**Hand-over after the visit to the quarry's automation team**

They look after a 2 km overland conveyor, with their workshop at mid-length. Every alarm costs a drive along a rough track. They want a small, fast electric drone that stands on its tail, lifts off vertically, tips over and flies level to the alarm, with a live forward picture. They will build three a year themselves, mostly to replace losses.

What they need:

- **Trip:** 1 km out at 50 m/s, a look at the alarm in passing, and 1 km back. With one minute of hovering for take-off and landing, 15% of the charge is left.
- **Battery:** the packs they already own. These are six-cell lithium polymer, 22.2 V, 2,200 mAh, 105 x 36 x 44 mm and 340 g, with an XT90 plug on leads 84 mm long. One person changes the pack at the pad with at most one hex key, and without straining the craft's own wiring.
- **Storage:** it stands ready to fly, propellers on, in a locker 350 x 350 mm and 450 mm high.
- **Mass:** no more than 1.4 kg in flight, their site permit's limit.
- **Pad:** firm ground sloping up to 10 degrees. It flies on dry days only, but may wait in full sun.
- **Safety:** the motors' supply can be cut by hand from outside, without a tool, at least 100 mm from any propeller blade. Whatever the hand pushes there must take 100 N.
- **Lost radio link:** it comes back and lands by itself.
- **Airspeed:** recorded, and not upset when the craft flies slightly sideways.
- **Radio:** their handset works at 2.4 GHz and their video receiver at 5.8 GHz.

They hope for about 1,200 euros a craft, counting bought parts, material and shop time. They have no fixed suppliers and no preference on how the pieces are made.

**Design reasoning**

## What the trip and the hand ask for

Stations are millimetres aft of the nose tip. I plan on 1.25 kg, or 12.3 N.

- **Thrust:** I want about three times the weight, for the climb and the tip-over. That is 10 N a rotor with four, an estimate to be tested. Each arm is sized for 22 N.
- **Landing:** 3 g on one fin is 37 N. A sideways catch is taken as the weight, 12.3 N.
- **Pack:** a 10 g knock is 0.34 x 98 = 33 N. Whether the chock and straps hold that is still to be worked out.
- **Hand:** 100 N on the supply cut-off.

## Four rotors round a body

| Layout | In a 350 mm locker | Verdict |
|---|---|---|
| Two rotors on a wing with elevons | 2 x 10 / 12.3 = 1.6 times the weight; needs servos and hinges | too little thrust |
| Two rotors in line at the nose | blades turn in front of the camera | no clear picture |
| Four rotors round a slim body | 4 x 10 / 12.3 = 3.3 times the weight; steered by rotor speed alone | chosen |

Five-inch propellers on shafts 130 from the axis sweep a square of 311 and pass the body by 24.5. Six-inch ones with the same gap would need 354, more than the locker gives. Neighbouring discs are 57 apart.

The arms stand on the diagonals and the fins between them.

## How thick the body must be

The pack is only 36 x 44, but its power socket sits behind and above it so that the plug can be reached. The socket's ears extend to radius 38.3. That sets a bore of 40 and, with 2 mm walls, a body 84 across.

The pack leaves through a top hatch. Loading from the tail would mean taking out the electronics each time.

## The rotors' drive

A 2807 motor at 1500 rpm/V gives 6.4 mN m an ampere.

| Each rotor | Needed | Available |
|---|---|---|
| Hover | 0.05 N m, 15,500 rpm | 0.15 N m rated |
| Full throttle | 0.17 N m, 28,000 rpm | 0.28 N m peak |

There is no reducer. Two 4 x 9 x 4 ball bearings carry the shaft and its 10 N thrust. The propeller's 7-inch pitch gives 28,000 / 60 x 0.178 = 83 m/s without slip, which leaves room above 50.

Full throttle takes 4 x 0.17 / 0.0064 = 106 A. Each channel of the bought 60 A controller is limited to 45 A.

## Carrying thrust into the body

Each arm is an aerofoil 5.5 thick, with two 3 mm carbon spars 13 apart. At the arm's root, 97 from the shaft, 22 N makes 2,134 N mm. The spars alone would carry it with 164 N each, or 23 MPa of the 600 or more that pultruded carbon bears.

The spars run into a bulkhead that joins all four arms. Thrust presses the bulkhead forward on a conical shoulder in the body, so the glue does not carry it alone.

Arms printed in one with the body would hang in the air on supports. Separate arms lie on the printer's bed, with their layers along the span.

A 2.5 mm laminate plate separates the hot motor from the printed pod. Aluminium sleeves carry the screws' clamping through the pod's floor.

## Standing on the fins

The feet reach radius 64.4, so the tipping edge lies 45.5 from the axis. With the centre of mass at about station 209, 175 above the feet, the craft tips at about 14.5 degrees.

A sideways 12.3 N acts about 41 from a fin's root: 504 / (50 x 2.5² / 6) = 10 MPa. The 37 N landing makes about 37 x 30 / (2.5 x 50² / 6) = 1 MPa in the fin's plane. Phenolic laminate bears about 100 MPa in bending, so dearer carbon plate isn't needed.

## Cutting the supply behind the propellers

A switch under the hatch would put the hand beside the discs. Instead, a loop key in the plus lead sits in the tail, between two fins. Its near edge is about 110 aft of the blades, and its tab stands out of the skin.

The 100 N push goes through the transmitter cradle and four studs into the bulkhead's posts. At 47 beyond the posts' ends it pulls one with 100 x 47 / 43.1 = 109 N. Each post is buttressed along its leg. The push also bends the studs, 17 long between posts and standoffs: 25 x 17 / 2 / 1.34 = 159 MPa if both ends hold firm. Their steel grade must be set to bear that.

## Air, pressure and radio

Four nose inlets of about 73 mm² each feed air past the pack and boards. Four tail slots of 92 mm² each let it out.

A probe ahead of the nose takes total pressure. Two flush ports, one on each side of the parallel body, are joined so that side-slip largely cancels.

The satellite receiver sits in the nose, ahead of the pack and its power leads. Both radio antennas are inside the plastic tail.

## Materials and processes for three a year

No mould pays at this number. ASA withstands sunlight and softens only near 100 °C.

| Pieces | Material | Process and what it asks |
|---|---|---|
| Centre body, nose, hatch, tail cone | ASA | printed on end; ribs on 45 degree ramps |
| Arms, bulkhead, cradles, satellite holder, battery chock | ASA | printed; flat face on the bed |
| Static chamber | resin | printed; airtight, fine bores |
| Fins, tray, motor plates | phenolic laminate | routed from plate |
| Battery pad, end stop | rubber, foam | cut from sheet |
| Probe body | brass C360 | turned, drilled, nickel plated |
| Total tube, static tubes | brass C260 | sawn; bent |
| Flight controller, airspeed board | FR4 | etched and populated |

Motors, propellers, speed controller, camera, transmitter, receivers, antennas, connectors, spars and fasteners are bought.

## Leads and hoses

- Three 18 AWG leads run one behind another inside each arm. Loops at the root let the speed controller come 45 aft for soldering.
- 10 AWG leads carry the supply. The battery socket is screwed to the bulkhead, so plugging in never moves the craft's own leads.
- Signal leads pass the pack through wall eyelets. The 3-way (12 V), 4-way (5 V) and 8-way (pack voltage) plugs differ in width, so that they are hard to mix up.
- A looped hose lets the nose come off before the probe is disconnected.

## Building and servicing

1. Set the inserts, then bond the static tubes and bulkhead into the body.
2. Fit spars, plate and motor to each arm on the bench, then bond the arms in.
3. Solder the speed controller and slide it on the studs, followed by flight controller and transmitter cradle.
4. Slide in the tray with camera and sensors, then fit nose and tail.
5. With the key out, fit propellers, pack and hatch. The key goes in last, with the craft on its fins.

To change a pack: pull the key, undo two hatch screws, draw the plug forward, open the straps and lift the pack by its loop. Taking off the tail uncovers the USB socket.

## Check against the brief

| Target | Verdict |
|---|---|
| 50 m/s | to be tested |
| Trip with 15% left | to be tested: (106 x 40 + 31 x 60) / 3,600 = 1.69 Ah, 77% of the pack; only 8% spare for the turn |
| Live forward picture | to be tested; in level flight only, as the fixed camera looks at the sky in hover |
| Owned pack, one hex key, wiring unstrained | met: 41 wide opening for the 36 pack; its 84 leads span 75 to a fixed socket; 1.5 key |
| Locker | met: 311 x 311 x 406 in 350 x 350 x 450 |
| 1.4 kg | to be tested on the scales; estimate 1.25 kg |
| 10 degree slope | to be tested; about 14.5 by calculation |
| Waiting in sun | to be tested; the pack must stay below its usual limit of 60 °C |
| Cut-off 100 mm from blades, no tool | met: about 110 |
| 100 N push | to be tested; the posts are loaded across their layers |
| Return on lost link | to be tested |
| Airspeed in side-slip | to be recorded in the controller's log memory; accuracy to be tested; ports expected to read 0.08 of dynamic pressure low, corrected in the controller |
| 2.4 and 5.8 GHz | both bands fitted; range at 1 km to be tested |
| 1,200 euros | not costed; served by printing without moulds, laminate instead of carbon plate, and a bought speed controller |

Trade-offs and open points, and one danger that I don't accept, the missing fuse:

- Full throttle exceeds the motors' rated torque and the XT90's steady 90 A. The pack lasts only 75 s at that rate. This stays open: the heating of motors and connectors over that time must be measured, and the limit lowered from 45 to 22 A a channel if they overheat, which leaves about 8 N a rotor.
- The motor supply has no low-voltage cut-off, because a cut in flight means a crash. The controller warns at 30% charge and lands at 15%. There is no fuse either, and a short could set the leads or the pack on fire: before release, the plus lead needs one at the battery socket that carries the four channels' 4 x 45 = 180 A and opens only on a short. This need is missed. A bolted 200 A fuse is about 40 long, but only 33 is free between the socket's solder cups and the speed controller. Still to be worked out are a fuse that can break the pack's short-circuit current, its place and insulated holder, and the plus lead's way round them. The model doesn't have the fuse yet.
- Bonded arms cannot be changed after a crash.
- The centre of mass lies only an estimated 0.1 to 0.2 body diameters ahead of the centre of pressure. Both must be measured before release, and the fins enlarged if that margin is gone.
- Lying on its side, the craft's lower propellers would strike the ground. It must stand before arming, so the flight controller must measure the tilt with an accelerometer and refuse to arm beyond 20 degrees from upright; neither is in the model yet. That allows the pad's 10 degrees, and a craft lying on level ground is at about 74. This is to be tested with the propellers off.

design.py (build123d, millimetres) builds the pieces and their assembly, and ends with product, the parts list, where each made piece names the folder of its shop programs. Its other words: bodies: what moves as one, the first standing still; joins: how the copies of a body hold; joints: a tree, each at 0 in the pose drawn; flexible: thin and springy; cables: drawn only; order: each copy with the way it comes from, and how far; show: about six seconds of the product at work; in_place: wound, tied or threaded where it sits; yearly: how many are made in a year; spec: the ratings, loads, sizes and flows of such a product; drives: what moves each axis; balances: it walks, flies, swims or balances. Part 1 of 3:

FILE: design.py
"""High-speed VTOL tail-sitter drone: four five-inch rotors round a streamlined, printed fuselage.

Craft frame: X to starboard, Y toward the hatch, Z aft. A station is a Z, counted from the nose tip.
"""

import functools
import math

from build123d import *


UP = (Align.CENTER, Align.CENTER, Align.MIN)
DOWN = (Align.CENTER, Align.CENTER, Align.MAX)
DIAGONALS = (45, 135, 225, 315)  # arms, and rotors 1 to 4
QUARTERS = (0, 90, 180, 270)  # fins and tail screws
SIDES = (1, -1)

# Fits and fasteners
FIT = 0.2  # play a side where prints push together
BOND = 0.2  # epoxy line
PLUG_TIGHT = 0.03  # plugs hold by friction
LEAD_IN, EDGE_BREAK = 0.4, 0.2
CLEAR = {2: 2.4, 2.5: 2.9, 3: 3.4}  # clearance holes by thread
INSERT_WALL = 0.5  # of a heat-set insert
INSERT_SPARE = 1.5  # its hole is so much deeper
INSERT_M3, INSERT_M3_SHORT, INSERT_M25, INSERT_M2 = (3, 5.7), (3, 4), (2.5, 4), (2, 3)  # thread, length
WASHER_D, WASHER_T = 7, 0.5  # ISO 7089 M3
SINK_D, SINK_H = 6.72, 1.86  # head of ISO 10642 M3

# Fuselage skin: rows of radius and station
BODY_R = 42
WALL = 2
NOSE_END, BODY_END, TAIL_END = 105, 302, 372  # stations of the joints
NOSE_ROWS = [(7, 0), (11.2, 6), (15.8, 15), (21.6, 30), (26.3, 45), (30.2, 60), (34.6, 80), (38.7, NOSE_END), (41.2, 130), (BODY_R, 155)]
TAIL_ROWS = [(BODY_R, BODY_END), (41, 317), (37.8, 334), (32.6, 351), (28.2, 362), (23.3, TAIL_END)]
NOSE_SLOPE, TAIL_SLOPE = 0.8, -0.52  # of the skin at its two ends
BORE_R = BODY_R - WALL

# Nose
LENS_D = 12
TIP_SEAM_Z, TIP_SEAM_W = 20.5, 0.6  # fine seam round the tip
INLET_R = (23, 27.2)
INLET_LEVEL = 11.2  # height of an inlet's level end
INLET_ANGLES = (69, 64)  # its slanted end, on the inner and the outer arc
INLET_SILL, INLET_LIP, INLET_DEPTH, INLET_EDGE = 39, 50, 58, 0.6  # stations of its blunt edges and its end
NOSE_SCREW_R, NOSE_RECESS_D = 33, 6.2
NOSE_SCREW_SEAT, NOSE_BOSS_D, NOSE_BOSS_L = 99, 9, 8
NOSE_SPIGOT_L, NOSE_SPIGOT_TOP = 8, 22
PROBE_Y, PROBE_WEB = -11.5, 2.2
PROBE_BOSS_D, PROBE_SEAT = 8.4, 18

# Hatch
SEAM_Y = 30
HATCH_EDGE = 0.5  # height of its blunt rim
HATCH_SCREW_X, HATCH_RECESS_D = 15.5, 5.4
HATCH_SCREW_Z, HATCH_FLOOR, HATCH_RIB = 94, 1.6, 7
HATCH_HOLLOW, HATCH_END, OPENING_W = 100, 221, 41
OPENING_WIDE, OPENING_WIDE_Z = 50, 135  # where the straps' ends come up
DOWEL_D, DOWEL_L, DOWEL_OUT = 2, 12, 5  # ISO 2338; holds the hatch's rear end down
DOWEL_X, DOWEL_Y, DOWEL_BLOCK_X = 22, 32.5, 19.6

# Arms, each along X from the fuselage axis, with its chord along Z from the leading edge
ARM_R = 130
ARM_T = 5.5
SEAT = 232  # station of the pods' faces and the leading edges
ROOT_CHORD, TIP_CHORD = 56, 48
ARM_NOSE, ARM_FLAT, ARM_TRAILING = 7, 28, 1  # ends of the section's parallel part; trailing edge
ARM_LAND = 1.6  # flat on the leading edge, which lies on the printer's bed
TENON_R, TAPER_R = 33, 44  # root end, and where the taper starts
SPAR_D, SPAR_L, SPAR_ROOT, SPAR_Z = 3, 105, 7, (8, 21)
POD_ROWS = [(13.5, 0), (13.5, 4), (12.5, 12), (10, 22), (6.5, 33), (3.4, 43), (1.2, 50)]
POD_FLOOR, SLEEVE_D, SLEEVE_HOLE = 4, 5, 5.2  # metal sleeves carry the motor screws' preload through the floor
PLATE_T, PLATE_RELIEF_D, PLATE_SLOT = 2.5, 8, 4  # laminate heat break under each motor
STUB_REACH, STUB_W, STUB_CORNER = 22, 8, 1.5  # skid beyond the motor
STUB_L, STUB_FADE = 2, 26
PHASE_D, PHASE_PITCH, PHASE_BEND = 2.3, 2.4, 7.2  # 18 AWG silicone leads
PHASE_R, PHASE_Z, CHANNEL_W = 11.4, 27.6, 2.8  # first lead: from the motor's axis, and along the chord

# Arm bulkhead
BULKHEAD_Z, BULKHEAD_END, POST_END = 228, 257, 278
LEG_W, SOCKET_W, SOCKET_R = 8.6, 11, 29
BUTTRESS_R = 6  # each post runs in to this radius on its leg, against the hand's force on the arming key
SHOULDER = 3  # conical stop in the centre body
BRIDGE_L, BRIDGE_H = 8, 8  # the bar that takes the tray

# Tail
TAIL_SPIGOT_L, TAIL_FLAT, TAIL_BOSS_W, TAIL_BOSS_R = 10, 38.6, 9, 33.2
TAIL_SCREW_Z = BODY_END - TAIL_SPIGOT_L / 2
TAIL_SCREW_R = BODY_R - 0.15  # heads lie flush
OUTLET_W, OUTLET_L, OUTLET_Z = 5.5, 18, 353
FIN_R, FIN_T, FIN_EDGE = 71, 2.5, 1
FIN_ROOT, FIN_TIP = (314, 364), (354, 384)  # leading and trailing stations
FIN_FOOT = (67, 55)  # radii of the foot that the craft stands on, nearly at the full span
FIN_CORNER, FIN_SINK, FIN_RIB_W, FIN_RIB = 3, 5, 6.4, 7

# Motor 2807, along Z from its seat toward the propeller
BELL_D, BELL_RIM_R, BELL_HUB_R = 33.6, 13.3, 6.5
SPOKE_W, SPOKE_ROOT, SPOKE_TIP = 1.7, (4, 5), (16.5, 1.9)  # four converging pairs
MOTOR_PCD, BASE_T, LUG_D, TUBE_D, TUBE_H = 19, 3.5, 6, 10.6, 15.5  # four M3 on a 19 mm circle
BEARING_BORE, BEARING_D, BEARING_W, RACE_D, BEARING_SHOULDER_D = 4, 9, 4, 5.6, 7.6  # size 684
BEARING_Z = (2.5, TUBE_H - BEARING_W)
TEETH, STATOR_D, YOKE_D, TOOTH_W, SHOE_T, SLOT_W = 12, 28, 14, 2.2, 1, 1.6
STACK_Z, STACK_H, COIL_OVER = 7.2, 7, 2
TURN_R, TURN_PITCH, TURN_WIDTHS = 7.4, 1.25, (3.2, 3.7, 4.2, 4.2)
POLES, MAGNET_T, MAGNET_H, MAGNET_ARC, AIR_GAP = 14, 1.6, 8, 21, 0.2
RING_Z, RING_H, RIM_H, COLLAR_H = 6.2, 9, 2.6, 1
RING_BORE_R = STATOR_D / 2 + AIR_GAP + MAGNET_T
PROP_SEAT, STUD_D, STUD_L = 20.5, 5, 16  # M5 x 0.8 propeller shaft
RETAINER_T, RETAINER_L = 0.5, 4
NUT_FLANGE_D, NUT_AF, NUT_DOME_D = 11, 8, 7.8
NUT_HEX_H, NUT_H, NUT_THREAD_L = 4.4, 11, 9  # the stud passes the locking ring, at 4.4 to 6, by two pitches
BELL_ANGLES = (42, 90, 75, 105)

# Propeller 5 x 7. Rows: radius, trailing and leading edge across, trailing and leading edge high, thickness
PROP_D, HUB_D = 127, 13.2
HUB_H = 8
BLADE_ROWS = [
    (4, -3.4, 3.7, 1.4, 6.4, 3.4),
    (9, -2.5, 5.0, 1.0, 7.6, 3.0),
    (14, -2.3, 5.4, 0.6, 9.0, 2.4),
    (19, -3.0, 5.3, 0.3, 9.9, 1.9),
    (25, -3.7, 5.1, 0.5, 10.0, 1.5),
    (31, -4.0, 4.8, 1.2, 9.2, 1.3),
    (37, -4.0, 4.5, 2.0, 8.4, 1.1),
    (43, -3.8, 4.1, 2.7, 7.8, 1.0),
    (49, -3.4, 3.6, 3.3, 7.3, 0.8),
    (55, -2.9, 3.0, 3.8, 6.8, 0.7),
    (60, -2.4, 2.4, 4.2, 6.5, 0.6),
    (PROP_D / 2, -2.0, 1.4, 4.4, 6.0, 0.4),
]
BLADE_ANGLES = (154.5, 25.3, 168.8, 14.8)

# Battery bay
BATTERY_W, BATTERY_H, BATTERY_L, BATTERY_CORNER, BATTERY_Z = 36, 44, 105, 3, 117
TRAY_Y, TRAY_T, TRAY_Z, TRAY_CORNER = -26.5, 2, 88, 2  # underside, thickness, front end
TONGUE_W, TONGUE_L = 20, 4
TRAY_SCREW_X, TRAY_SCREW_Z, TRAY_POST = 13, 109.5, 9
TRAY_WINDOW_W, TRAY_WINDOW_L, TRAY_WINDOW_Z = 16, 26, (136, 170, 204)
RAIL_X, RAIL_T = 14, 2
PAD_T, PAD_L, PAD_CORNER = 2, 104, 3
STOP_T, STOP_H = BULKHEAD_Z - BATTERY_Z - BATTERY_L, 34  # foam behind the battery
CHOCK_H, CHOCK_FLOOR = 10, 6  # block ahead of the battery
STRAP_W, STRAP_T, STRAP_Z = 20, 1.2, (149, 189)
STRAP_TAB, BUCKLE = 5, (6, 3, 24)  # both lie on top, under the hatch
LOOP_W, LOOP_T, LOOP_Z, LOOP_RISE, LOOP_GRIP = 10, 0.6, 165, 12, 20  # lifts the battery out
EYELET_R, EYELET_W, EYELET_L, EYELET_WALL, EYELET_Z = 35.6, 9, 5, 1.4, (152, 196)  # hold the signal leads to the wall
TRAY_TOP = TRAY_Y + TRAY_T
BATTERY_Y = TRAY_TOP + PAD_T
BATTERY_TOP = BATTERY_Y + BATTERY_H
LEAD_HEAD_L, LEAD_Y = 14, BATTERY_TOP + 7  # where the pack's leads leave it
LEAD_BOW_X = 22  # their slack lies to both sides of the lifting loop
XT_W, XT_H, XT_L, XT_PITCH, XT_CUP, XT_GRIP, XT_MATE = 22, 10.6, 17, 11, 5, 19, 10  # XT90 connector
XT_SCREW_X, XT_EAR_D, XT_FLANGE = 15.5, 7.2, 3  # ears of its panel socket
XT_Y, XT_Z = 31, BULKHEAD_Z - XT_FLANGE  # mouth of the battery's socket: on the bulkhead, behind the pack's way out
XT_SEAT_L, XT_DRAW = 9, 15  # of the cheeks that it is screwed to; the plug comes so far forward before it is lifted
XT_PIN_D, XT_SLEEVE_D = 4.5, 5.8
POWER_D, POWER_BEND = 5, 15  # 10 AWG silicone leads
MINUS_BOW = 4  # leaves the speed controller free on its grommets

# Arming key: an XT90 link in the plus lead. It is reached from outside, behind an arm and 115 aft of the propellers
KEY_ANGLE, KEY_R, KEY_Z = DIAGONALS[3], 24, 325  # mouth of its socket
KEY_L, KEY_TAB_L, KEY_TAB_T, KEY_EYE_D, KEY_PLAY, KEY_ROOF = 15, 15, 4, 5, 0.5, 8

# Board stack, on the 30.5 mm M3 pattern
STACK_PITCH, BOARD_T, BOARD_CORNER, GROMMET_HOLE = 30.5, 1.6, 4, 4
GROMMET_D, GROMMET_LIP, SPACER_D, SPACER_L = 5.8, 2.2, 6, 5
STACK_STUD_L, M3_AF, M3_NUT_HEX, M3_NUT_H = 38, 5.5, 2.4, 4  # studs and ISO 10511 nuts
GROMMET_L = BOARD_T + 2 * GROMMET_LIP
ESC_Z = POST_END + GROMMET_LIP
FC_Z = ESC_Z + GROMMET_L + SPACER_L
CARRIER_Z = POST_END + 2 * (GROMMET_L + SPACER_L)
FC_SIZE, FC_SOCKET_Y = 42, 5.5
USB_Y, USB_PLUG = 18.2, (12.6, 8.4)  # upright USB socket, reached with the tail cone off; room for its plug
ESC_W, ESC_PAD, ESC_PAD_Y, ESC_PAD_H, ESC_TAB, ESC_TAB_Y = 45, 3, (10.2, 6.6, 3), 0.6, 8, 28.5
ESC_NOTCH, ESC_HOLE = 1.4, 3.4  # plated, for the bare ends of the motor and battery leads
ESC_SINK, SINK_FIN = (34, 22, 4), 1.5
CAP_D, CAP_L, CAP_LEGS, CAP_PITCH, CAP_LEG_D, CAP_HOLE = 12.5, 25, 4, 5, 0.8, 0.9
CAP_BED = 0.1  # silicone between it and two legs of the bulkhead
CAP_Y = (LEG_W / 2 + CAP_D / 2 + CAP_BED) * math.sqrt(2)
SH_PITCH, SH_DEPTH, SH_H, SH_MOUTH, SH_GRIP, SH_AXIS = 1, 4.25, 2.95, 3, 2, 1.5  # JST-SH side-entry connector
SH_INSET = 0.8  # of its mouth from the edge of a board
FC_MOUTH = FC_SIZE / 2 - SH_INSET
SIGNAL_D, SIGNAL_BEND = 0.8, 7  # 28 AWG cores of the signal leads
SIGNAL_X, CAMERA_LEAD_X, SIGNAL_Y = 30, 32.5, -17.5  # where they pass the bulkhead

# Transmitter cradle
CARRIER_SIZE, CARRIER_T, CARRIER_WINDOW_D, CARRIER_BOSS_D, CARRIER_BOSS_H = 39, 4, 19, 6, 4
VTX_PITCH, VTX_SIZE, VTX_JACK, VTX_JACK_H, VTX_SOCKET_Y = 20, 26, (-4, -10.5), 5, 4  # 20 mm M2 pattern
VTX_SINK, VTX_SINK_Y = (15, 19, 6), 2.5
VTX_Z = CARRIER_Z + CARRIER_T + CARRIER_BOSS_H
MAST_R, MAST_D, MAST_END, MAST_GRIP, MAST_SLIT = 9.6, 8.4, 345, 7, 2.2  # an antenna mast on each cheek of the key's socket
KEY_CHEEK_END, KEY_CHEEK_CORNER = KEY_Z + 4.5, 1.5
GUSSET_OUT, GUSSET_IN, GUSSET_L, GUSSET_H = 4, 4, 9, 6  # each cheek flares at its root, toward the key and toward the stud between them
COAX_OUT = 320  # the slit for the video antenna's lead begins here
RX_W, RX_L, RX_T, RX_Z = 11, 18, 1, 319
WHIP_D, WHIP_L = 3, 58  # sleeve dipole: 0.95 of the half wave at 2.44 GHz
WHIP_X, WHIP_Y, WHIP_Z = 28, 6.5, 342  # its fed end; it lies across the tail, broadside to the pilot on the way out and back
WHIP_LEAD_D, WHIP_LEAD_BEND = 1.1, 3.5
SADDLE_X, SADDLE_L, SADDLE_W, SADDLE_Z, SADDLE_ROOT = 19, 12, 6.8, 338, 5  # holds it by its sleeve, on one mast
STUBBY_D, STUBBY_L, STUBBY_STEM_D, COAX_D = 10, 12, 3.5, 1.8  # video antenna

# Camera cradle and what it carries
CAMERA_W, CAMERA_Z, CAMERA_L, CAMERA_SCREW_Z, BEZEL_T, BEZEL_L = 14, 14, 13, 20.5, 0.6, 4  # 14 mm camera, M2 side holes
CHEEK_T, CHEEK_Z, CHEEK_H, DECK_Y, DECK_T, DECK_Z = 2, 16, 9, 7.5, 2, 26
CHEEK_PLAY = 0.1  # a side; the screws spring the cheeks shut
CRADLE_W, CRADLE_WIDE_Z, CRADLE_RAIL_Y, CRADLE_WALL, CRADLE_END = 26, 58, 2.5, 3, NOSE_END
FOOT_Z, FOOT_W, FOOT_H, FOOT_SCREW_Z = 89, 11, 7, (93, 100.5)
FOOT_PIN_X, FOOT_PIN_Z, FOOT_PIN_L, FOOT_PIN_HOLE = 10, 100, 6, 2.05  # two ISO 2338 dowels aim the lens at its hole in the nose
DECK_TOP = DECK_Y + DECK_T
AIR_W, AIR_L, AIR_Z, AIR_CORNER, AIR_HOLE_D, AIR_HOLES = 26, 38, 78, 2, 2.2, (20, 31)  # airspeed board
SENSOR_Y, SENSOR_W, SENSOR_H, SENSOR_BARB_L, SENSOR_BARB_D = -5.5, 12, 9.4, 6.5, 2.6
SENSOR_PORTS = ((-2.1, 6.7), (2.1, 2.9))  # total, static
AIR_SOCKET_Y = 6.5
CHAMBER_Y, CHAMBER_D, CHAMBER_H, CHAMBER_WALL = 11, 9, 9, 1.3  # shuts the barometer off from the cooling air
CHAMBER_PORTS, CHAMBER_PORT_H, CHAMBER_REACH, CHAMBER_PORT_D = (0, 180, 310), 6, 10.5, 1.2  # to the two static ports and the sensor
GPS_W, GPS_T, GPS_PATCH_W, GPS_PATCH_H, GPS_Z, GPS_OVER = 18, 2.5, 15, 4, 84, 5
HOLDER_T, HOLDER_WALL, HOLDER_H, HOLDER_SCREW = 2, 1.6, 5, (10, 15)

# Pitot probe, each piece along Z from its front end
PROBE_D, PROBE_NOSE = 5, 1.2
PROBE_L, PROBE_BORE, PROBE_BORE_L = 40, 2.5, 24
TUBE_OD, TUBE_WALL, TUBE_HOLE, TUBES_END = 2, 0.3, 2.1, 40
PROBE_TIP = PROBE_SEAT - PROBE_L
TOTAL_TUBE_L = TUBES_END - PROBE_TIP

# Static ports: one on each side of the parallel body, so that side-slip cancels
STATIC_ANGLES, STATIC_Z, STATIC_BOSS_D, STATIC_BOSS_H = (345, 195), 178, 4.4, 2
STATIC_STRAIGHT, STATIC_BEND, STATIC_TAIL = 5, 4, 9
STATIC_END = (STATIC_STRAIGHT + STATIC_BEND, 0, STATIC_BEND + STATIC_TAIL)
HOSE_D, HOSE_BEND, HOSE_Y, HOSE_TURN = 3.5, 10.5, -13, 78  # bore 1.5; height and station of its loop


def polar(radius, angle):
    return radius * math.cos(math.radians(angle)), radius * math.sin(math.radians(angle))


def square(pitch, across=None):
    """The four corners of a hole pattern."""
    return [(i * pitch / 2, j * (across or pitch) / 2) for i in SIDES for j in SIDES]


def level(y):
    """A plane at that height, whose sketch has X and the station as its axes. It faces away from the hatch."""
    return Plane.XZ.offset(-y)


def across(x):
    """A plane square to X, whose sketch has Y and the station as its axes."""
    return Plane.YZ.offset(x)


# Skin


def inset_rows(rows, inset):
    """The rows of a surface that lies so far under the skin."""
    near = [(rows[max(k - 1, 0)], rows[min(k + 1, len(rows) - 1)]) for k in range(len(rows))]
    slopes = [0 if r == BODY_R else (b[0] - a[0]) / (b[1] - a[1]) for (r, _), (a, b) in zip(rows, near)]
    return [(max(r - inset * math.hypot(1, slope), 1), z) for (r, z), slope in zip(rows, slopes)]


@functools.cache
def hull_outline(inset=0):
    nose, tail = inset_rows(NOSE_ROWS, inset), inset_rows(TAIL_ROWS, inset)
    with BuildLine() as outline:
        Spline(*nose, tangents=[Vector(NOSE_SLOPE, 1).normalized(), (0, 1)], tangent_scalars=(1, 1))
        Line(nose[-1], tail[0])
        Spline(*tail, tangents=[(0, 1), (TAIL_SLOPE, 1)])
        Polyline(tail[-1], (0, TAIL_END), (0, 0), nose[0])
    return outline.wire()


def skin_radius(station):
    crossings = [p for edge in hull_outline().edges() for p in edge.find_intersection_points(Axis((0, station, 0), (1, 0, 0)))]
    return round(max(p.X for p in crossings), 2)


@functools.cache
def hull(inset=0):
    """The whole fuselage as one solid, or the room inside a wall of that thickness."""
    with BuildPart() as solid:
        with BuildSketch(Plane.XZ):
            make_face(hull_outline(inset).edges())
        revolve(axis=Axis.Z)
    return solid.part.rotate(Axis.Z, 260)


def turned(*points):
    """A solid of revolution about Z, from the corners of its half section."""
    with BuildPart() as solid:
        with BuildSketch(Plane.XZ):
            Polygon(*points, align=None)
        revolve(axis=Axis.Z)
    return solid.part


def funnel(radius, station):
    """What lies aft of a 45 degree cone through that circle. Taken from a boss or rib, it leaves a ramp that prints without support."""
    reach = BODY_R + 10
    return turned((0, station - radius), (reach, station + reach - radius), (reach, TAIL_END), (0, TAIL_END))


def insert_hole(size):
    """The hole for a heat-set insert, from z = 0 down, with its lead-in."""
    radius, depth = size[0] / 2 + INSERT_WALL, size[1] + INSERT_SPARE
    return turned((0, 0), (radius + FIT, 0), (radius, -FIT), (radius, -depth), (0, -depth))


def nose_bosses(grow=0):
    with BuildSketch() as bosses:
        with PolarLocations(NOSE_SCREW_R + 5, 4, DIAGONALS[0]):
            SlotCenterToCenter(10, NOSE_BOSS_D + 2 * grow)
    return bosses.sketch


def tail_key(inset=0):
    """The tail joint's outline: the bore with four flats, which clock the fins and carry the screws."""
    with BuildSketch() as key:
        Circle(BORE_R - inset)
        Rectangle(2 * (TAIL_FLAT - inset), 2 * (TAIL_FLAT - inset), mode=Mode.INTERSECT)
    return key.sketch


def arm_section(chord, grow=0):
    """The arm's aerofoil, drawn with its thickness along X and its chord along Y."""
    half, land, edge = ARM_T / 2 + grow, ARM_LAND / 2 + grow, ARM_TRAILING / 2 + grow
    with BuildSketch() as section:
        with BuildLine():
            Bezier((land, -grow), (half, ARM_LAND), (half, ARM_NOSE))
            Line((half, ARM_NOSE), (half, ARM_FLAT))
            TangentArc((half, ARM_FLAT), (edge, chord + grow), tangent=(0, 1))
            mirror(about=Plane.YZ)
            Line((-land, -grow), (land, -grow))
            Line((-edge, chord + grow), (edge, chord + grow))
        make_face()
    return section.sketch


def arm_socket():
    """The room for one arm's root and its two spars."""
    with BuildPart() as socket:
        with BuildSketch(across(TENON_R)):
            add(arm_section(ROOT_CHORD, FIT))
        extrude(amount=TAPER_R - TENON_R)
        with BuildSketch(across(SPAR_ROOT - INSERT_SPARE)):
            with Locations(*[(0, z) for z in SPAR_Z]):
                Circle(SPAR_D / 2 + BOND)
        extrude(amount=BORE_R - SPAR_ROOT - WALL)
        with Locations(*[Pos(TENON_R, 0, z) * Rot(0, 90, 0) for z in SPAR_Z]):
            Cone(SPAR_D / 2 + BOND, SPAR_D / 2 + BOND + LEAD_IN, LEAD_IN, align=DOWN)
    return socket.part


def fin_outline(grow=0):
    """Radius along X, station along Y. The root follows the tail cone, sunk in its groove."""
    front, rear, heel = FIN_ROOT[0] - grow, FIN_ROOT[1] + grow, FIN_TIP[1] + grow
    root = [(skin_radius(z) - FIN_SINK - grow, z) for z in (rear, (front + rear) / 2, front)]
    with BuildSketch() as outline:
        with BuildLine():
            Polyline(root[-1], (skin_radius(front), front), (FIN_R, FIN_TIP[0]), (FIN_FOOT[0], heel), (FIN_FOOT[1], heel), root[0])
            ThreePointArc(*root)
        make_face()
        fillet(outline.vertices().filter_by_position(Axis.X, BODY_R, FIN_R), FIN_CORNER)
        fillet([v for v in outline.vertices() if v.X < BODY_R], 1.5 * FIN_EDGE)
    return outline.sketch


# Places in the craft frame

FORWARD = Rot(0, 180, 0)
UPWARD = Rot(-90, 0, 0)
DOWNWARD = Rot(90, 0, 0)
OUTWARD = Rot(0, 90, 0)

ARMS = [Rot(0, 0, a) * Pos(0, 0, SEAT) for a in DIAGONALS]
MOTOR_PLATES = [arm * Pos(ARM_R, 0, 0) * FORWARD for arm in ARMS]
MOTORS = [plate * Pos(0, 0, PLATE_T) for plate in MOTOR_PLATES]
SHAFTS = [Pos(*polar(ARM_R, a), SEAT - PLATE_T) * FORWARD for a in DIAGONALS]
BELLS = [shaft * Rot(0, 0, a) for shaft, a in zip(SHAFTS, BELL_ANGLES)]
PROPS = [shaft * Pos(0, 0, PROP_SEAT) * Rot(0, 0, a) for shaft, a in zip(SHAFTS, BLADE_ANGLES)]
MOTOR_HOLES = [polar(MOTOR_PCD / 2, a) for a in DIAGONALS]
MOTOR_WASHERS = [arm * Pos(ARM_R + x, y, POD_FLOOR) for arm in ARMS for x, y in MOTOR_HOLES]

NOSE_INSERTS = [Pos(*polar(NOSE_SCREW_R, a), NOSE_END) * FORWARD for a in DIAGONALS]
HATCH_INSERTS = [Pos(s * HATCH_SCREW_X, SEAM_Y, HATCH_SCREW_Z) * UPWARD for s in SIDES]
TRAY_INSERTS = [Pos(s * TRAY_SCREW_X, TRAY_Y, TRAY_SCREW_Z) * UPWARD for s in SIDES]
FOOT_INSERTS = [Pos(0, TRAY_TOP, z) * DOWNWARD for z in FOOT_SCREW_Z]
POST_INSERTS = [Pos(x, y, POST_END) for x, y in square(STACK_PITCH)]
TAIL_INSERTS = [Rot(0, 0, a) * Pos(TAIL_FLAT - FIT, 0, TAIL_SCREW_Z) * OUTWARD for a in QUARTERS]
TAIL_SCREWS = [Rot(0, 0, a) * Pos(TAIL_SCREW_R, 0, TAIL_SCREW_Z) * OUTWARD for a in QUARTERS]
VTX_INSERTS = [Pos(x, y, VTX_Z) for x, y in square(VTX_PITCH)]
CAMERA_SCREWS = [Rot(0, 0, a) * Pos(CAMERA_W / 2 + CHEEK_T, 0, CAMERA_SCREW_Z) * OUTWARD for a in (0, 180)]
DOWELS = [Pos(s * DOWEL_X, DOWEL_Y, HATCH_END - DOWEL_OUT) for s in SIDES]
FOOT_PINS = [Pos(s * FOOT_PIN_X, TRAY_Y, FOOT_PIN_Z) * UPWARD for s in SIDES]
STATIC_PORTS = [Rot(0, 0, a) * Pos(BODY_R, 0, STATIC_Z) * FORWARD for a in STATIC_ANGLES]

XT_MOUTH = Pos(0, XT_Y, XT_Z)
XT_INSERTS = [Pos(s * XT_SCREW_X, XT_Y, BULKHEAD_Z) * FORWARD for s in SIDES]
KEY_SIDE = Rot(0, 0, KEY_ANGLE)
KEY_MOUTH = KEY_SIDE * Pos(KEY_R, 0, KEY_Z) * Rot(0, -90, 90)
KEY_INSERTS = [KEY_SIDE * Pos(KEY_R - XT_FLANGE, s * XT_SCREW_X, KEY_Z) * OUTWARD for s in SIDES]
RADIO_MAST, VIDEO_MAST = [KEY_SIDE * Pos(MAST_R, s * XT_SCREW_X, MAST_END - MAST_GRIP) for s in SIDES]
WHIP = Pos(WHIP_X, WHIP_Y, WHIP_Z) * Rot(0, -90, 0)

AIR_BOARD = Pos(0, CRADLE_RAIL_Y, AIR_Z) * DOWNWARD
AIR_INSERTS = [AIR_BOARD * Pos(x, y, 0) for x, y in square(*AIR_HOLES)]
SENSOR = AIR_BOARD * Pos(0, SENSOR_Y, BOARD_T)
CHAMBER = AIR_BOARD * Pos(0, CHAMBER_Y, BOARD_T)
HOLDER = Pos(0, DECK_TOP, GPS_Z) * UPWARD
HOLDER_HOLES = [(s * HOLDER_SCREW[0], s * HOLDER_SCREW[1]) for s in SIDES]
HOLDER_INSERTS = [HOLDER * Pos(x, y, 0) for x, y in HOLDER_HOLES]
GPS = HOLDER * Pos(0, 0, HOLDER_T)
RECEIVER = KEY_SIDE * Pos((MAST_R + KEY_R - XT_FLANGE) / 2, XT_SCREW_X + MAST_D / 2, RX_Z) * UPWARD

# Sockets on the boards: the middle of the mouth's lower edge, and the way it faces
FC_SOCKETS = {
    "airspeed": (FC_MOUTH, -FC_SOCKET_Y, 0),
    "radio": (FC_MOUTH, FC_SOCKET_Y, 0),
    "satellite": (-FC_MOUTH, -FC_SOCKET_Y, 180),
}
FC_VIDEO_SOCKET = (-FC_MOUTH, FC_SOCKET_Y, 180)
FC_ESC_SOCKET = (0, -FC_MOUTH, 270)
AIR_SOCKET = (AIR_W / 2 - SH_INSET, AIR_SOCKET_Y, 0)


def socket_on(board, x, y, facing, thickness=BOARD_T):
    return board * Pos(x, y, thickness) * Rot(0, 0, facing)


SOCKETS_3 = {
    "controller video": socket_on(Pos(0, 0, FC_Z), *FC_VIDEO_SOCKET),
    "transmitter": socket_on(Pos(0, 0, VTX_Z), -VTX_SIZE / 2, VTX_SOCKET_Y, 180),
}
SOCKETS_4 = {
    **{f"controller {name}": socket_on(Pos(0, 0, FC_Z), *place) for name, place in FC_SOCKETS.items()},
    "transmitter camera": socket_on(Pos(0, 0, VTX_Z), -VTX_SIZE / 2, -VTX_SOCKET_Y, 180),
    "radio": socket_on(RECEIVER, 0, RX_L / 2, 90, RX_T),
    "airspeed": socket_on(AIR_BOARD, *AIR_SOCKET),
    "satellite": socket_on(GPS, -GPS_W / 2 - GPS_OVER, 0, 180, GPS_T),
    "camera": Pos(0, -SH_AXIS, CAMERA_Z + CAMERA_L + SH_DEPTH) * UPWARD * Rot(0, 0, -90),
}
SOCKETS_8 = [socket_on(Pos(0, 0, z), *FC_ESC_SOCKET) for z in (ESC_Z, FC_Z)]


# Airframe: printed pieces


def make_nose():
    with BuildPart() as room:
        add(hull(WALL))
        split(bisect_by=level(SEAM_Y - WALL), keep=Keep.TOP)  # deck under the hatch
        with BuildSketch():
            add(nose_bosses())
        extrude(amount=NOSE_END, mode=Mode.SUBTRACT)
        with BuildSketch(Plane.XY.offset(HATCH_SCREW_Z - HATCH_RIB)):  # ribs for the hatch's inserts
            with Locations(*[(s * (HATCH_SCREW_X + 1), SEAM_Y) for s in SIDES]):
                Rectangle(HATCH_RIB + 2, 2 * HATCH_RIB)
        extrude(amount=NOSE_END - HATCH_SCREW_Z + HATCH_RIB, mode=Mode.SUBTRACT)
        with BuildPart(mode=Mode.SUBTRACT):  # sleeve round the probe, on a ramp from the wall
            with BuildSketch():
                SlotCenterPoint((0, 2 * PROBE_Y), (0, PROBE_Y), PROBE_BOSS_D)
            extrude(amount=TUBES_END)
            split(bisect_by=Plane((0, PROBE_Y + PROBE_BOSS_D / 2, PROBE_SEAT + WALL), z_dir=(0, 1, 1)), keep=Keep.BOTTOM)
    with BuildPart() as inlets:
        inner, outer = INLET_R
        with BuildSketch():
            near, far = (Vector(polar(r, a)) for r, a in zip(INLET_R, INLET_ANGLES))
            Polygon((inner / 2, INLET_LEVEL), (NOSE_SCREW_R, INLET_LEVEL), (NOSE_SCREW_R, inner), far * 2 - near, near * 2 - far, align=None)
            mirror(about=Plane.YZ)
            mirror(about=Plane.XZ)
        extrude(amount=INLET_DEPTH)
        add(turned((inner, 0), (outer + INLET_EDGE, 0), (outer + INLET_EDGE, INLET_LIP), (outer, INLET_LIP), (outer, INLET_DEPTH),
                   (inner - 1, INLET_DEPTH), (inner - 1, INLET_SILL), (inner, INLET_SILL)), mode=Mode.INTERSECT)
    with BuildPart() as nose:
        add(hull())
        split(bisect_by=Plane.XY.offset(NOSE_END), keep=Keep.BOTTOM)
        split(bisect_by=level(SEAM_Y), keep=Keep.TOP)
        with BuildSketch(Plane.XY.offset(LEAD_IN)):  # web between lens and probe
            with Locations((0, (PROBE_Y - LENS_D / 2) / 2)):
                Rectangle(PROBE_WEB, -PROBE_Y - LENS_D / 2)
        extrude(amount=NOSE_ROWS[1][1])
        add(room.part, mode=Mode.SUBTRACT)
        Cylinder(LENS_D / 2 + FIT, CAMERA_Z, align=UP, mode=Mode.SUBTRACT)
        add(inlets.part, mode=Mode.SUBTRACT)
        with BuildSketch():  # recesses for the four screws
            with PolarLocations(NOSE_SCREW_R + NOSE_RECESS_D / 2, 4, DIAGONALS[0]):
                SlotCenterToCenter(NOSE_RECESS_D, NOSE_RECESS_D)
        extrude(amount=NOSE_SCREW_SEAT, mode=Mode.SUBTRACT)
        with PolarLocations(NOSE_SCREW_R, 4, DIAGONALS[0]):
            Cylinder(CLEAR[3] / 2, NOSE_END, align=UP, mode=Mode.SUBTRACT)
        with Locations((0, PROBE_Y)):  # the probe stops on a shoulder, and its tube goes through
            Cylinder(PROBE_D / 2 + BOND, PROBE_SEAT, align=UP, mode=Mode.SUBTRACT)
            Cylinder(TUBE_OD / 2 + 2 * BOND, TUBES_END, align=UP, mode=Mode.SUBTRACT)
        with Locations((0, 0, TIP_SEAM_Z)):
            Torus(skin_radius(TIP_SEAM_Z), TIP_SEAM_W / 2, mode=Mode.SUBTRACT)
        with Locations(*HATCH_INSERTS):
            add(insert_hole(INSERT_M25), mode=Mode.SUBTRACT)
    return nose.part


def make_centre_body():
    spigot_z, bay = NOSE_END - NOSE_SPIGOT_L, BULKHEAD_Z + SHOULDER - NOSE_END
    guide_x = BATTERY_W / 2 + FIT
    with BuildPart() as bosses:  # for the nose screws
        with BuildSketch(Plane.XY.offset(NOSE_END - 1)):
            add(nose_bosses())
        extrude(amount=3 * NOSE_BOSS_L)
        add(funnel(NOSE_SCREW_R - NOSE_BOSS_D / 2, NOSE_END + NOSE_BOSS_L), mode=Mode.SUBTRACT)
    with BuildPart() as posts:  # for the tray's screws
        with BuildSketch(Plane.XY.offset(NOSE_END - 1)):
            with Locations(*[(s * TRAY_SCREW_X, TRAY_Y) for s in SIDES]):
                Rectangle(TRAY_POST, BODY_R / 2, align=(Align.CENTER, Align.MAX))
        extrude(amount=3 * TRAY_POST)
        split(bisect_by=Plane((0, TRAY_Y, TRAY_SCREW_Z + TRAY_POST / 2), z_dir=(0, 1, 1)), keep=Keep.BOTTOM)
    with BuildPart() as ribs:
        with BuildSketch(Plane.XY.offset(NOSE_END - 1)):  # rails with a guide for the tray
            Polygon((RAIL_X, TRAY_Y - RAIL_T), (BODY_R, TRAY_Y - RAIL_T), (BODY_R, TRAY_Y), (guide_x + RAIL_T, TRAY_Y), (guide_x + RAIL_T, TRAY_TOP),
                    (guide_x + LEAD_IN, TRAY_TOP), (guide_x, TRAY_TOP - LEAD_IN), (guide_x, TRAY_Y), (RAIL_X, TRAY_Y), align=None)
            mirror(about=Plane.YZ)
        extrude(amount=bay + 2)
        with BuildSketch(level(SEAM_Y + 1)):  # coaming under the hatch
            narrow, wide = OPENING_W / 2, OPENING_WIDE / 2
            Polygon((narrow, NOSE_END - 1), (BODY_R, NOSE_END - 1), (BODY_R, HATCH_END), (wide, HATCH_END), (wide, OPENING_WIDE_Z),
                    (narrow, OPENING_WIDE_Z - wide + narrow), align=None)
            mirror(about=Plane.YZ)
        extrude(amount=WALL + 1)
        with BuildSketch(Plane.XY.offset(HATCH_END)):  # blocks for the dowels
            with Locations((DOWEL_BLOCK_X, SEAM_Y - WALL)):
                Rectangle(BODY_R / 2, BODY_R / 2, align=Align.MIN)
            mirror(about=Plane.YZ)
        extrude(amount=DOWEL_L)
        with BuildSketch(Plane.XY.offset(BULKHEAD_Z - SHOULDER)):  # frame that stops the bulkhead
            Circle(BODY_R)
            Circle(BORE_R - SHOULDER, mode=Mode.SUBTRACT)
            with Locations((0, SEAM_Y - WALL)):  # open for the battery's socket
                Rectangle(2 * DOWEL_BLOCK_X, BODY_R / 2, align=(Align.CENTER, Align.MIN), mode=Mode.SUBTRACT)
        extrude(amount=3 * SHOULDER)
        add(funnel(BORE_R - SHOULDER, BULKHEAD_Z), mode=Mode.SUBTRACT)
        with BuildSketch(level(TRAY_TOP + 1)):  # ways for the straps
            edge, half = guide_x + RAIL_T + 1, STRAP_W / 2 + 1
            with Locations(*[(0, z) for z in STRAP_Z]):
                Polygon((-edge, half), (-edge, -half), (0, -half - edge), (edge, -half), (edge, half), align=None)
        extrude(amount=TRAY_T + RAIL_T + 2, mode=Mode.SUBTRACT)
    with BuildPart() as eyelet:
        with BuildSketch():
            with PolarLocations(EYELET_R - EYELET_WALL, 2):
                Rectangle(BODY_R - EYELET_R, EYELET_W + 2 * EYELET_WALL, align=(Align.MIN, Align.CENTER))
            with PolarLocations(EYELET_R, 2):
                Rectangle(BODY_R - EYELET_R, EYELET_W, align=(Align.MIN, Align.CENTER), mode=Mode.SUBTRACT)
        extrude(amount=3 * EYELET_L)
        add(funnel(EYELET_R - EYELET_WALL, EYELET_L), mode=Mode.SUBTRACT)
    with BuildPart() as spigot:  # three tongues that centre the nose between its bosses
        tip, heel = skin_radius(spigot_z) - WALL - FIT, skin_radius(NOSE_END) - WALL - FIT
        add(turned((tip - WALL, spigot_z), (tip - LEAD_IN, spigot_z), (tip, spigot_z + LEAD_IN), (heel, NOSE_END), (heel + WALL / 2, NOSE_END),
                   (heel + WALL, NOSE_END + 3 * WALL), (heel - WALL, NOSE_END + WALL)))
        split(bisect_by=level(NOSE_SPIGOT_TOP), keep=Keep.TOP)
        with BuildSketch(Plane.XY.offset(spigot_z)):
            add(nose_bosses(FIT))
        extrude(amount=NOSE_SPIGOT_L, mode=Mode.SUBTRACT)
    with BuildPart() as room:
        add(hull(WALL))
        add([bosses.part, posts.part, ribs.part], mode=Mode.SUBTRACT)
        with Locations(*[(0, 0, z) for z in EYELET_Z]):
            add(eyelet.part, mode=Mode.SUBTRACT)
        with Locations(*[port * OUTWARD for port in STATIC_PORTS]):  # bosses for the static tubes
            Cone(STATIC_BOSS_D / 2 + WALL + STATIC_BOSS_H, STATIC_BOSS_D / 2, WALL + STATIC_BOSS_H, align=UP, mode=Mode.SUBTRACT)
        with BuildSketch(Plane.XY.offset(BODY_END - TAIL_SPIGOT_L)):
            Circle(BODY_R)
            Rectangle(2 * TAIL_FLAT, 2 * TAIL_FLAT, mode=Mode.SUBTRACT)
        extrude(amount=TAIL_SPIGOT_L + 1, mode=Mode.SUBTRACT)
    with BuildPart() as body:
        add(hull())
        split(bisect_by=Plane.XY.offset(NOSE_END), keep=Keep.TOP)
        split(bisect_by=Plane.XY.offset(BODY_END), keep=Keep.BOTTOM)
        add(room.part, mode=Mode.SUBTRACT)
        add(spigot.part)
        with Locations((0, SEAM_Y, 0)):  # the hatch's place
            Box(2 * BODY_R, BODY_R, HATCH_END, align=(Align.CENTER, Align.MIN, Align.MIN), mode=Mode.SUBTRACT)
        with Locations(*ARMS):
            add(arm_socket(), mode=Mode.SUBTRACT)
        with Locations(*NOSE_INSERTS):
            add(insert_hole(INSERT_M3), mode=Mode.SUBTRACT)
        with Locations(*TRAY_INSERTS):
            add(insert_hole(INSERT_M25), mode=Mode.SUBTRACT)
        with Locations(*DOWELS):
            Cylinder(DOWEL_D / 2 + BOND, DOWEL_L, align=UP, mode=Mode.SUBTRACT)
        with Locations(*[port * OUTWARD for port in STATIC_PORTS]):
            Cylinder(TUBE_OD / 2 + BOND, 2 * STATIC_STRAIGHT, mode=Mode.SUBTRACT)
        with Locations(*TAIL_SCREWS):
            add(turned((0, 1), (SINK_D / 2 + 1, 1), (CLEAR[3] / 2, (CLEAR[3] - SINK_D) / 2), (CLEAR[3] / 2, -2 * WALL), (0, -2 * WALL)), mode=Mode.SUBTRACT)
    return body.part


def make_hatch():
    end = HATCH_END - FIT
    with BuildPart() as room:
        add(hull(WALL))
        split(bisect_by=Plane((0, SEAM_Y, HATCH_HOLLOW), z_dir=(0, -1, 1)), keep=Keep.TOP)
        with BuildSketch(Plane.XY.offset(end - 2 * DOWEL_OUT)):  # blocks for the dowels
            with Locations((DOWEL_BLOCK_X, SEAM_Y - 1)):
                Rectangle(BODY_R / 2, BODY_R / 2, align=Align.MIN)
            mirror(about=Plane.YZ)
        extrude(amount=2 * DOWEL_OUT + 1, mode=Mode.SUBTRACT)
    with BuildPart() as hatch:
        add(hull())
        split(bisect_by=Plane.XY.offset(end), keep=Keep.BOTTOM)
        split(bisect_by=level(SEAM_Y + HATCH_EDGE), keep=Keep.BOTTOM)
        extrude(hatch.faces().filter_by(Plane.XZ)[0], amount=HATCH_EDGE, dir=(0, -1, 0))
        add(room.part, mode=Mode.SUBTRACT)
        with Locations(*HATCH_INSERTS):
            Cylinder(CLEAR[2.5] / 2, 4 * HATCH_FLOOR, mode=Mode.SUBTRACT)
        with Locations(*[place * Pos(0, 0, HATCH_FLOOR) for place in HATCH_INSERTS]):
            Cylinder(HATCH_RECESS_D / 2, HATCH_RIB, align=UP, mode=Mode.SUBTRACT)
        with Locations(*[(s * DOWEL_X, DOWEL_Y, end) for s in SIDES]):
            radius = DOWEL_D / 2 + FIT
            add(turned((0, 0), (radius + FIT, 0), (radius, -FIT), (radius, -DOWEL_OUT - 1), (0, -DOWEL_OUT - 1)), mode=Mode.SUBTRACT)
    return hatch.part


def make_tail_cone():
    with BuildSketch() as bore:
        add(tail_key(FIT + WALL))
        with PolarLocations(TAIL_BOSS_R + 5, 4):
            Rectangle(10, TAIL_BOSS_W, mode=Mode.SUBTRACT)
    with BuildPart() as collar:  # carries the spigot
        with BuildSketch(Plane.XY.offset(BODY_END - 1)):
            Circle(BODY_R)
            add(bore.sketch, mode=Mode.SUBTRACT)
        extrude(amount=TAIL_SPIGOT_L + WALL)
        add(funnel(TAIL_BOSS_R, BODY_END + 1), mode=Mode.SUBTRACT)
    with BuildPart() as ribs:  # behind the fins' grooves
        with BuildSketch(Plane.XY.offset(FIN_ROOT[0] - WALL)):
            Rectangle(2 * BODY_R, FIN_RIB_W)
            Rectangle(FIN_RIB_W, 2 * BODY_R)
        extrude(amount=TAIL_END - FIN_ROOT[0] + WALL)
        add(hull(FIN_RIB), mode=Mode.SUBTRACT)
    with BuildPart() as room:
        add(hull(WALL))
        split(bisect_by=Plane.XY.offset(BODY_END - 0.5), keep=Keep.TOP)
        split(bisect_by=Plane.XY.offset(TAIL_END - WALL), keep=Keep.BOTTOM)
        add([collar.part, ribs.part], mode=Mode.SUBTRACT)
    with BuildPart() as groove:
        with BuildSketch(Plane.XZ):
            add(fin_outline(BOND))
        extrude(amount=FIN_T / 2 + BOND, both=True)
    with BuildPart() as tail:
        add(hull())
        split(bisect_by=Plane.XY.offset(BODY_END), keep=Keep.TOP)
        with BuildSketch(Plane.XY.offset(BODY_END - TAIL_SPIGOT_L)):
            add(tail_key(FIT))
        extrude(amount=TAIL_SPIGOT_L)
        chamfer(tail.edges().group_by(Axis.Z)[0], LEAD_IN)
        with BuildSketch(Plane.XY.offset(BODY_END - TAIL_SPIGOT_L)):
            add(bore.sketch)
        extrude(amount=TAIL_SPIGOT_L, mode=Mode.SUBTRACT)
        add(room.part, mode=Mode.SUBTRACT)
        with PolarLocations(0, 4):
            add(groove.part, mode=Mode.SUBTRACT)
        for angle in DIAGONALS[:2]:  # outlets for the cooling air
            with BuildSketch(Plane((0, 0, OUTLET_Z), x_dir=(0, 0, 1), z_dir=(*polar(1, angle), 0))):
                SlotOverall(OUTLET_L, OUTLET_W)
            extrude(amount=BODY_R, both=True, mode=Mode.SUBTRACT)
        with Locations(*TAIL_INSERTS):
            add(insert_hole(INSERT_M3_SHORT), mode=Mode.SUBTRACT)
        with BuildSketch(KEY_MOUTH):  # window for the arming key, with a sloping roof that prints without support
            half, high = XT_W / 2 + KEY_PLAY, XT_H / 2 + KEY_PLAY
            Polygon((-half, -high), (half, -high), (half, high), (half - KEY_ROOF, high + KEY_ROOF), (KEY_ROOF - half, high + KEY_ROOF), (-half, high), align=None)
        extrude(amount=-BODY_R, mode=Mode.SUBTRACT)
    return tail.part

def make_arm():
    with BuildPart() as wing:
        for radius, chord in ((TENON_R, ROOT_CHORD), (TAPER_R, ROOT_CHORD), (ARM_R, TIP_CHORD)):
            with BuildSketch(across(radius)):
                add(arm_section(chord))
        loft(ruled=True)
    with BuildPart() as pod:
        with BuildSketch(Plane.XZ):
            with BuildLine():
                Spline(*POD_ROWS[1:], tangents=[(0, 1), (-1, 3)])
                Polyline(POD_ROWS[-1], (0, POD_ROWS[-1][1]), (0, 0), *POD_ROWS[:2])
            make_face()
        revolve(axis=Axis.Z)
        for z, reach, width in ((0, STUB_REACH, STUB_W), (STUB_L, STUB_REACH, STUB_W), (STUB_FADE, STUB_W - 1, ARM_T - 1)):
            with BuildSketch(Plane.XY.offset(z)):
                RectangleRounded(reach, width, STUB_CORNER, align=(Align.MIN, Align.CENTER))
        loft(ruled=True)
        with BuildSketch(Plane.XY.offset(POD_FLOOR)):  # scallops for the motor screws
            with PolarLocations(MOTOR_PCD / 2 + WASHER_D / 2, 4, DIAGONALS[0]):
                SlotCenterToCenter(WASHER_D, WASHER_D + 2 * FIT)
        extrude(amount=POD_ROWS[-1][1], mode=Mode.SUBTRACT)
    with BuildPart() as arm:
        add(wing.part)
        with Locations((ARM_R, 0)):
            add(pod.part)
        with Locations(*[(ARM_R + x, y) for x, y in MOTOR_HOLES]):
            Cylinder(SLEEVE_HOLE / 2, POD_FLOOR, align=UP, mode=Mode.SUBTRACT)
        with BuildSketch(Plane.XZ):  # channel for three leads, one behind another
            with BuildLine():
                middle = (ARM_R - PHASE_R + PHASE_PITCH, PHASE_Z + PHASE_PITCH)
                FilletPolyline((middle[0], -1), middle, (TENON_R - 1, middle[1]), radius=PHASE_BEND + PHASE_PITCH)
            trace(line_width=2 * PHASE_PITCH + CHANNEL_W)
        extrude(amount=CHANNEL_W / 2, both=True, mode=Mode.SUBTRACT)
        with BuildSketch(across(TENON_R)):  # spar bores, with pointed roofs that print without sagging
            radius = SPAR_D / 2 + BOND
            with Locations(*[(0, z) for z in SPAR_Z]):
                Circle(radius)
                Polygon((0, 0), polar(radius, 45), (0, radius * math.sqrt(2)), polar(radius, 135), align=None)
        extrude(amount=SPAR_ROOT + SPAR_L - TENON_R, mode=Mode.SUBTRACT)
        with Locations(*[Pos(TENON_R, 0, z) * OUTWARD for z in SPAR_Z]):
            Cone(radius + LEAD_IN, radius, LEAD_IN, align=UP, mode=Mode.SUBTRACT)
    return arm.part


def make_bulkhead():
    radius = BORE_R - BOND
    with BuildPart() as cheeks:  # for the battery's socket; they stand on the two upper legs
        inner, outer = XT_W / 2 + FIT, DOWEL_BLOCK_X - FIT
        with BuildSketch(level(BODY_R)):
            with Locations((0, BULKHEAD_Z)):
                Polygon((inner + LEAD_IN, 0), (outer, 0), (outer, XT_SEAT_L), (inner, XT_SEAT_L), (inner, LEAD_IN), align=None)
            mirror(about=Plane.YZ)
        extrude(amount=BODY_R - XT_SCREW_X)
        Cylinder(radius, POST_END, align=UP, mode=Mode.INTERSECT)
    with BuildPart() as posts:  # for the board stack, each as wide as its leg, with a buttress along it
        span = STACK_PITCH * math.sqrt(2)
        with BuildSketch(Plane.XY.offset(BULKHEAD_END)):
            for angle in DIAGONALS[:2]:
                SlotCenterToCenter(span, LEG_W, rotation=angle)
        extrude(amount=POST_END - BULKHEAD_END)
        add(turned((0, BULKHEAD_END), (BUTTRESS_R, BULKHEAD_END), ((span - LEG_W) / 2, POST_END), (0, POST_END)), mode=Mode.SUBTRACT)
    with BuildPart() as bulkhead:
        with BuildSketch(Plane.XY.offset(BULKHEAD_Z)):
            with PolarLocations(0, 4, DIAGONALS[0]):
                Rectangle(BODY_R, LEG_W, align=(Align.MIN, Align.CENTER))
            with PolarLocations(SOCKET_R, 4, DIAGONALS[0]):
                RectangleRounded(BODY_R - SOCKET_R, SOCKET_W, 1, align=(Align.MIN, Align.CENTER))
        extrude(amount=BULKHEAD_END - BULKHEAD_Z)
        with BuildSketch(Plane.XY.offset(BULKHEAD_Z)):
            with Locations((0, TRAY_Y + TRAY_T / 2)):
                Rectangle(2 * SOCKET_R, BRIDGE_H)
        extrude(amount=BRIDGE_L)
        add(turned((0, BULKHEAD_Z), (BORE_R - SHOULDER, BULKHEAD_Z), (radius, BULKHEAD_Z + SHOULDER - BOND), (radius, POST_END), (0, POST_END)), mode=Mode.INTERSECT)
        add(cheeks.part)
        with Locations(*XT_INSERTS):
            add(insert_hole(INSERT_M3), mode=Mode.SUBTRACT)
        add(posts.part)
        with Locations(*POST_INSERTS):
            add(insert_hole(INSERT_M3), mode=Mode.SUBTRACT)
        with Locations(*ARMS):
            add(arm_socket(), mode=Mode.SUBTRACT)
        with BuildSketch(across(0)):  # slot for the tray's tongue
            half, depth = TRAY_T / 2 + FIT, TONGUE_L + 1
            with Locations((TRAY_Y + TRAY_T / 2, BULKHEAD_Z)):
                Polygon((-half - LEAD_IN, 0), (half + LEAD_IN, 0), (half, LEAD_IN), (half, depth), (-half, depth), (-half, LEAD_IN), align=None)
        extrude(amount=TONGUE_W / 2 + FIT, both=True, mode=Mode.SUBTRACT)
    return bulkhead.part


def make_camera_cradle():
    inner, outer, half = CAMERA_W / 2 + CHEEK_PLAY, CAMERA_W / 2 + CHEEK_T, CRADLE_W / 2
    wall_z, camera_end = CRADLE_END - CRADLE_WALL, CAMERA_Z + CAMERA_L
    with BuildPart() as cradle:
        with BuildSketch(across(0)):  # side view
            Polygon((-CHEEK_H / 2, CHEEK_Z), (CHEEK_H / 2, CHEEK_Z), (DECK_TOP, DECK_Z), (DECK_TOP, CRADLE_END), (TRAY_TOP, CRADLE_END), (TRAY_TOP, wall_z),
                    (CRADLE_RAIL_Y - CRADLE_WALL, wall_z), (CRADLE_RAIL_Y, wall_z - CRADLE_WALL), (CRADLE_RAIL_Y, camera_end + CHEEK_H), (-CHEEK_H / 2, camera_end), align=None)
        extrude(amount=half, both=True)
        with BuildSketch(level(0)):  # plan
            Polygon((-outer, CHEEK_Z), (outer, CHEEK_Z), (outer, CRADLE_WIDE_Z - CRADLE_W / 2), (half, CRADLE_WIDE_Z), (half, CRADLE_END),
                    (-half, CRADLE_END), (-half, CRADLE_WIDE_Z), (-outer, CRADLE_WIDE_Z - CRADLE_W / 2), align=None)
        extrude(amount=BODY_R, both=True, mode=Mode.INTERSECT)
        with Locations((0, DECK_Y, 0)):  # between the cheeks and rails
            Box(2 * inner, DECK_Y + CHEEK_H, wall_z, align=(Align.CENTER, Align.MAX, Align.MIN), mode=Mode.SUBTRACT)
        with Locations((0, TRAY_TOP, FOOT_Z)):
            Box(FOOT_W, FOOT_H, wall_z - FOOT_Z, align=(Align.CENTER, Align.MIN, Align.MIN))
        with Locations((0, TRAY_TOP, CRADLE_END)):  # heel, for the dowels
            Box(CRADLE_W, FOOT_H, CRADLE_END - FOOT_PIN_Z + CRADLE_WALL, align=(Align.CENTER, Align.MIN, Align.MAX))
        with Locations(*FOOT_PINS):
            Cylinder(FOOT_PIN_HOLE / 2, TRAY_T + FOOT_H, align=UP, mode=Mode.SUBTRACT)
        with Locations(*CAMERA_SCREWS):
            Cylinder(CLEAR[2] / 2, 2 * CHEEK_T + 1, mode=Mode.SUBTRACT)
        with Locations(*AIR_INSERTS, *HOLDER_INSERTS):
            add(insert_hole(INSERT_M2), mode=Mode.SUBTRACT)
        with Locations(*FOOT_INSERTS):
            add(insert_hole(INSERT_M25), mode=Mode.SUBTRACT)
    return cradle.part


def make_satellite_holder():
    pocket = GPS_W + 2 * FIT
    with BuildPart() as holder:
        with BuildSketch():
            RectangleRounded(CRADLE_W + 1, 2 * HOLDER_SCREW[1] + 7, 3)
            with Locations(*HOLDER_HOLES):
                Circle(CLEAR[2] / 2, mode=Mode.SUBTRACT)
        extrude(amount=HOLDER_T)
        with BuildSketch(Plane.XY.offset(HOLDER_T)):
            RectangleRounded(pocket + 2 * HOLDER_WALL, pocket + 2 * HOLDER_WALL, HOLDER_WALL)
            Rectangle(pocket, pocket, mode=Mode.SUBTRACT)
            Rectangle(pocket, GPS_W / 2 + 2 * FIT, align=(Align.MAX, Align.CENTER), mode=Mode.SUBTRACT)  # for the socket
        extrude(amount=HOLDER_H - HOLDER_T)
        chamfer(holder.edges().group_by(Axis.Z)[-1].filter_by(lambda e: max(abs(e.center().X), abs(e.center().Y)) < pocket / 2 + 0.01), LEAD_IN)
    return holder.part


def make_transmitter_cradle():
    face = KEY_R - XT_FLANGE
    with BuildPart() as cradle:
        with BuildSketch(Plane.XY.offset(CARRIER_Z)):
            RectangleRounded(CARRIER_SIZE, CARRIER_SIZE, BOARD_CORNER)
            with Locations(KEY_SIDE):  # foot under the cheeks
                RectangleRounded(face + GUSSET_OUT, 2 * XT_SCREW_X + MAST_D, KEY_CHEEK_CORNER, align=(Align.MIN, Align.CENTER))
            Circle(CARRIER_WINDOW_D / 2, mode=Mode.SUBTRACT)
            with Locations((0, USB_Y)):
                RectangleRounded(*USB_PLUG, 2, mode=Mode.SUBTRACT)
            with Locations(*square(STACK_PITCH)):
                Circle(CLEAR[3] / 2, mode=Mode.SUBTRACT)
        extrude(amount=CARRIER_T)
        with Locations(*VTX_INSERTS):
            Cylinder(CARRIER_BOSS_D / 2, CARRIER_BOSS_H, align=DOWN)
            add(insert_hole(INSERT_M2), mode=Mode.SUBTRACT)
        with BuildSketch(Plane.XY.offset(CARRIER_Z)):  # cheeks for the key's socket
            with Locations(*[KEY_SIDE * Pos(face, s * XT_SCREW_X) for s in SIDES]):
                RectangleRounded(face - MAST_R + KEY_CHEEK_CORNER, MAST_D, KEY_CHEEK_CORNER, align=(Align.MAX, Align.CENTER))
        extrude(amount=KEY_CHEEK_END - CARRIER_Z)
        for s in SIDES:  # their gussets
            for z, out, inward in ((0, GUSSET_OUT, GUSSET_IN), (GUSSET_H, 0, 0)):
                with BuildSketch(Plane.XY.offset(CARRIER_Z + CARRIER_T + z)):
                    with Locations(KEY_SIDE * Pos(face + out, s * (XT_SCREW_X - inward / 2))):
                        RectangleRounded(GUSSET_L + out, MAST_D + inward, KEY_CHEEK_CORNER, align=(Align.MAX, Align.CENTER))
            loft(ruled=True)
        with Locations(*[mast * Pos(0, 0, MAST_GRIP) for mast in (RADIO_MAST, VIDEO_MAST)]):
            Cylinder(MAST_D / 2, MAST_END - CARRIER_Z, align=DOWN)
        with Locations(*KEY_INSERTS):
            add(insert_hole(INSERT_M3), mode=Mode.SUBTRACT)
        with BuildSketch(Plane.XY.offset(KEY_CHEEK_END)):  # the radio's mast widens to a saddle
            with Locations((RADIO_MAST.position.X, RADIO_MAST.position.Y)):
                RectangleRounded(SADDLE_ROOT, SADDLE_ROOT, 1)
        for z in (SADDLE_Z, MAST_END):
            with BuildSketch(Plane.XY.offset(z)):
                with Locations((SADDLE_X, WHIP_Y)):
                    RectangleRounded(SADDLE_L, SADDLE_W, 1)
        loft(ruled=True)
        with BuildSketch(across(SADDLE_X)):  # groove for the dipole, open aft
            radius, rim = WHIP_D / 2 + BOND, MAST_END - WHIP_Z
            with Locations((WHIP_Y, WHIP_Z)):
                Circle(radius)
                Polygon((-radius, 0), (radius, 0), (radius, rim - LEAD_IN), (radius + LEAD_IN, rim), (-radius - LEAD_IN, rim), (-radius, rim - LEAD_IN), align=None)
        extrude(amount=SADDLE_L, both=True, mode=Mode.SUBTRACT)
        with Locations(VIDEO_MAST):  # seat for the video antenna's stem, and a slit for its lead
            radius = STUBBY_STEM_D / 2 + BOND
            add(turned((0, 0), (radius, 0), (radius, MAST_GRIP - LEAD_IN), (radius + LEAD_IN, MAST_GRIP), (0, MAST_GRIP)), mode=Mode.SUBTRACT)
        with BuildSketch(Location((VIDEO_MAST.position.X, VIDEO_MAST.position.Y, COAX_OUT), 90)):
            SlotCenterPoint((MAST_D / 2, 0), (0, 0), MAST_SLIT)
        extrude(amount=MAST_END - COAX_OUT, mode=Mode.SUBTRACT)
    return cradle.part


def make_battery_chock():
    front = NOSE_END + FIT
    with BuildPart() as chock:
        with BuildSketch():
            with Locations((0, TRAY_SCREW_Z - front)):
                RectangleRounded(BATTERY_W, BATTERY_Z - front, 1, align=(Align.CENTER, Align.MAX))
        extrude(amount=CHOCK_H)
        chamfer(chock.edges().group_by(Axis.Z)[-1], 2 * LEAD_IN)
        with GridLocations(2 * TRAY_SCREW_X, 0, 2, 1):
            Cylinder(CLEAR[2.5] / 2, CHOCK_H, align=UP, mode=Mode.SUBTRACT)
            with Locations((0, 0, CHOCK_FLOOR)):
                Cylinder(HATCH_RECESS_D / 2, CHOCK_H, align=UP, mode=Mode.SUBTRACT)
    return chock.part


# Airframe: pieces cut from plate and sheet


def make_fin():
    with BuildPart() as fin:
        with BuildSketch():
            add(fin_outline())
        extrude(amount=FIN_T / 2, both=True)
        fillet(fin.edges().filter_by(Plane.XY), FIN_EDGE)
    return fin.part


def make_motor_plate():
    radius = POD_ROWS[0][0]
    with BuildPart() as plate:
        with BuildSketch():
            Circle(radius)
            Circle(PLATE_RELIEF_D / 2, mode=Mode.SUBTRACT)  # for the shaft's screw
            Rectangle(radius, PLATE_SLOT, align=(Align.MIN, Align.CENTER), mode=Mode.SUBTRACT)  # for the leads
            with Locations(*MOTOR_HOLES):
                Circle(CLEAR[3] / 2, mode=Mode.SUBTRACT)
        extrude(amount=PLATE_T)
    return plate.part
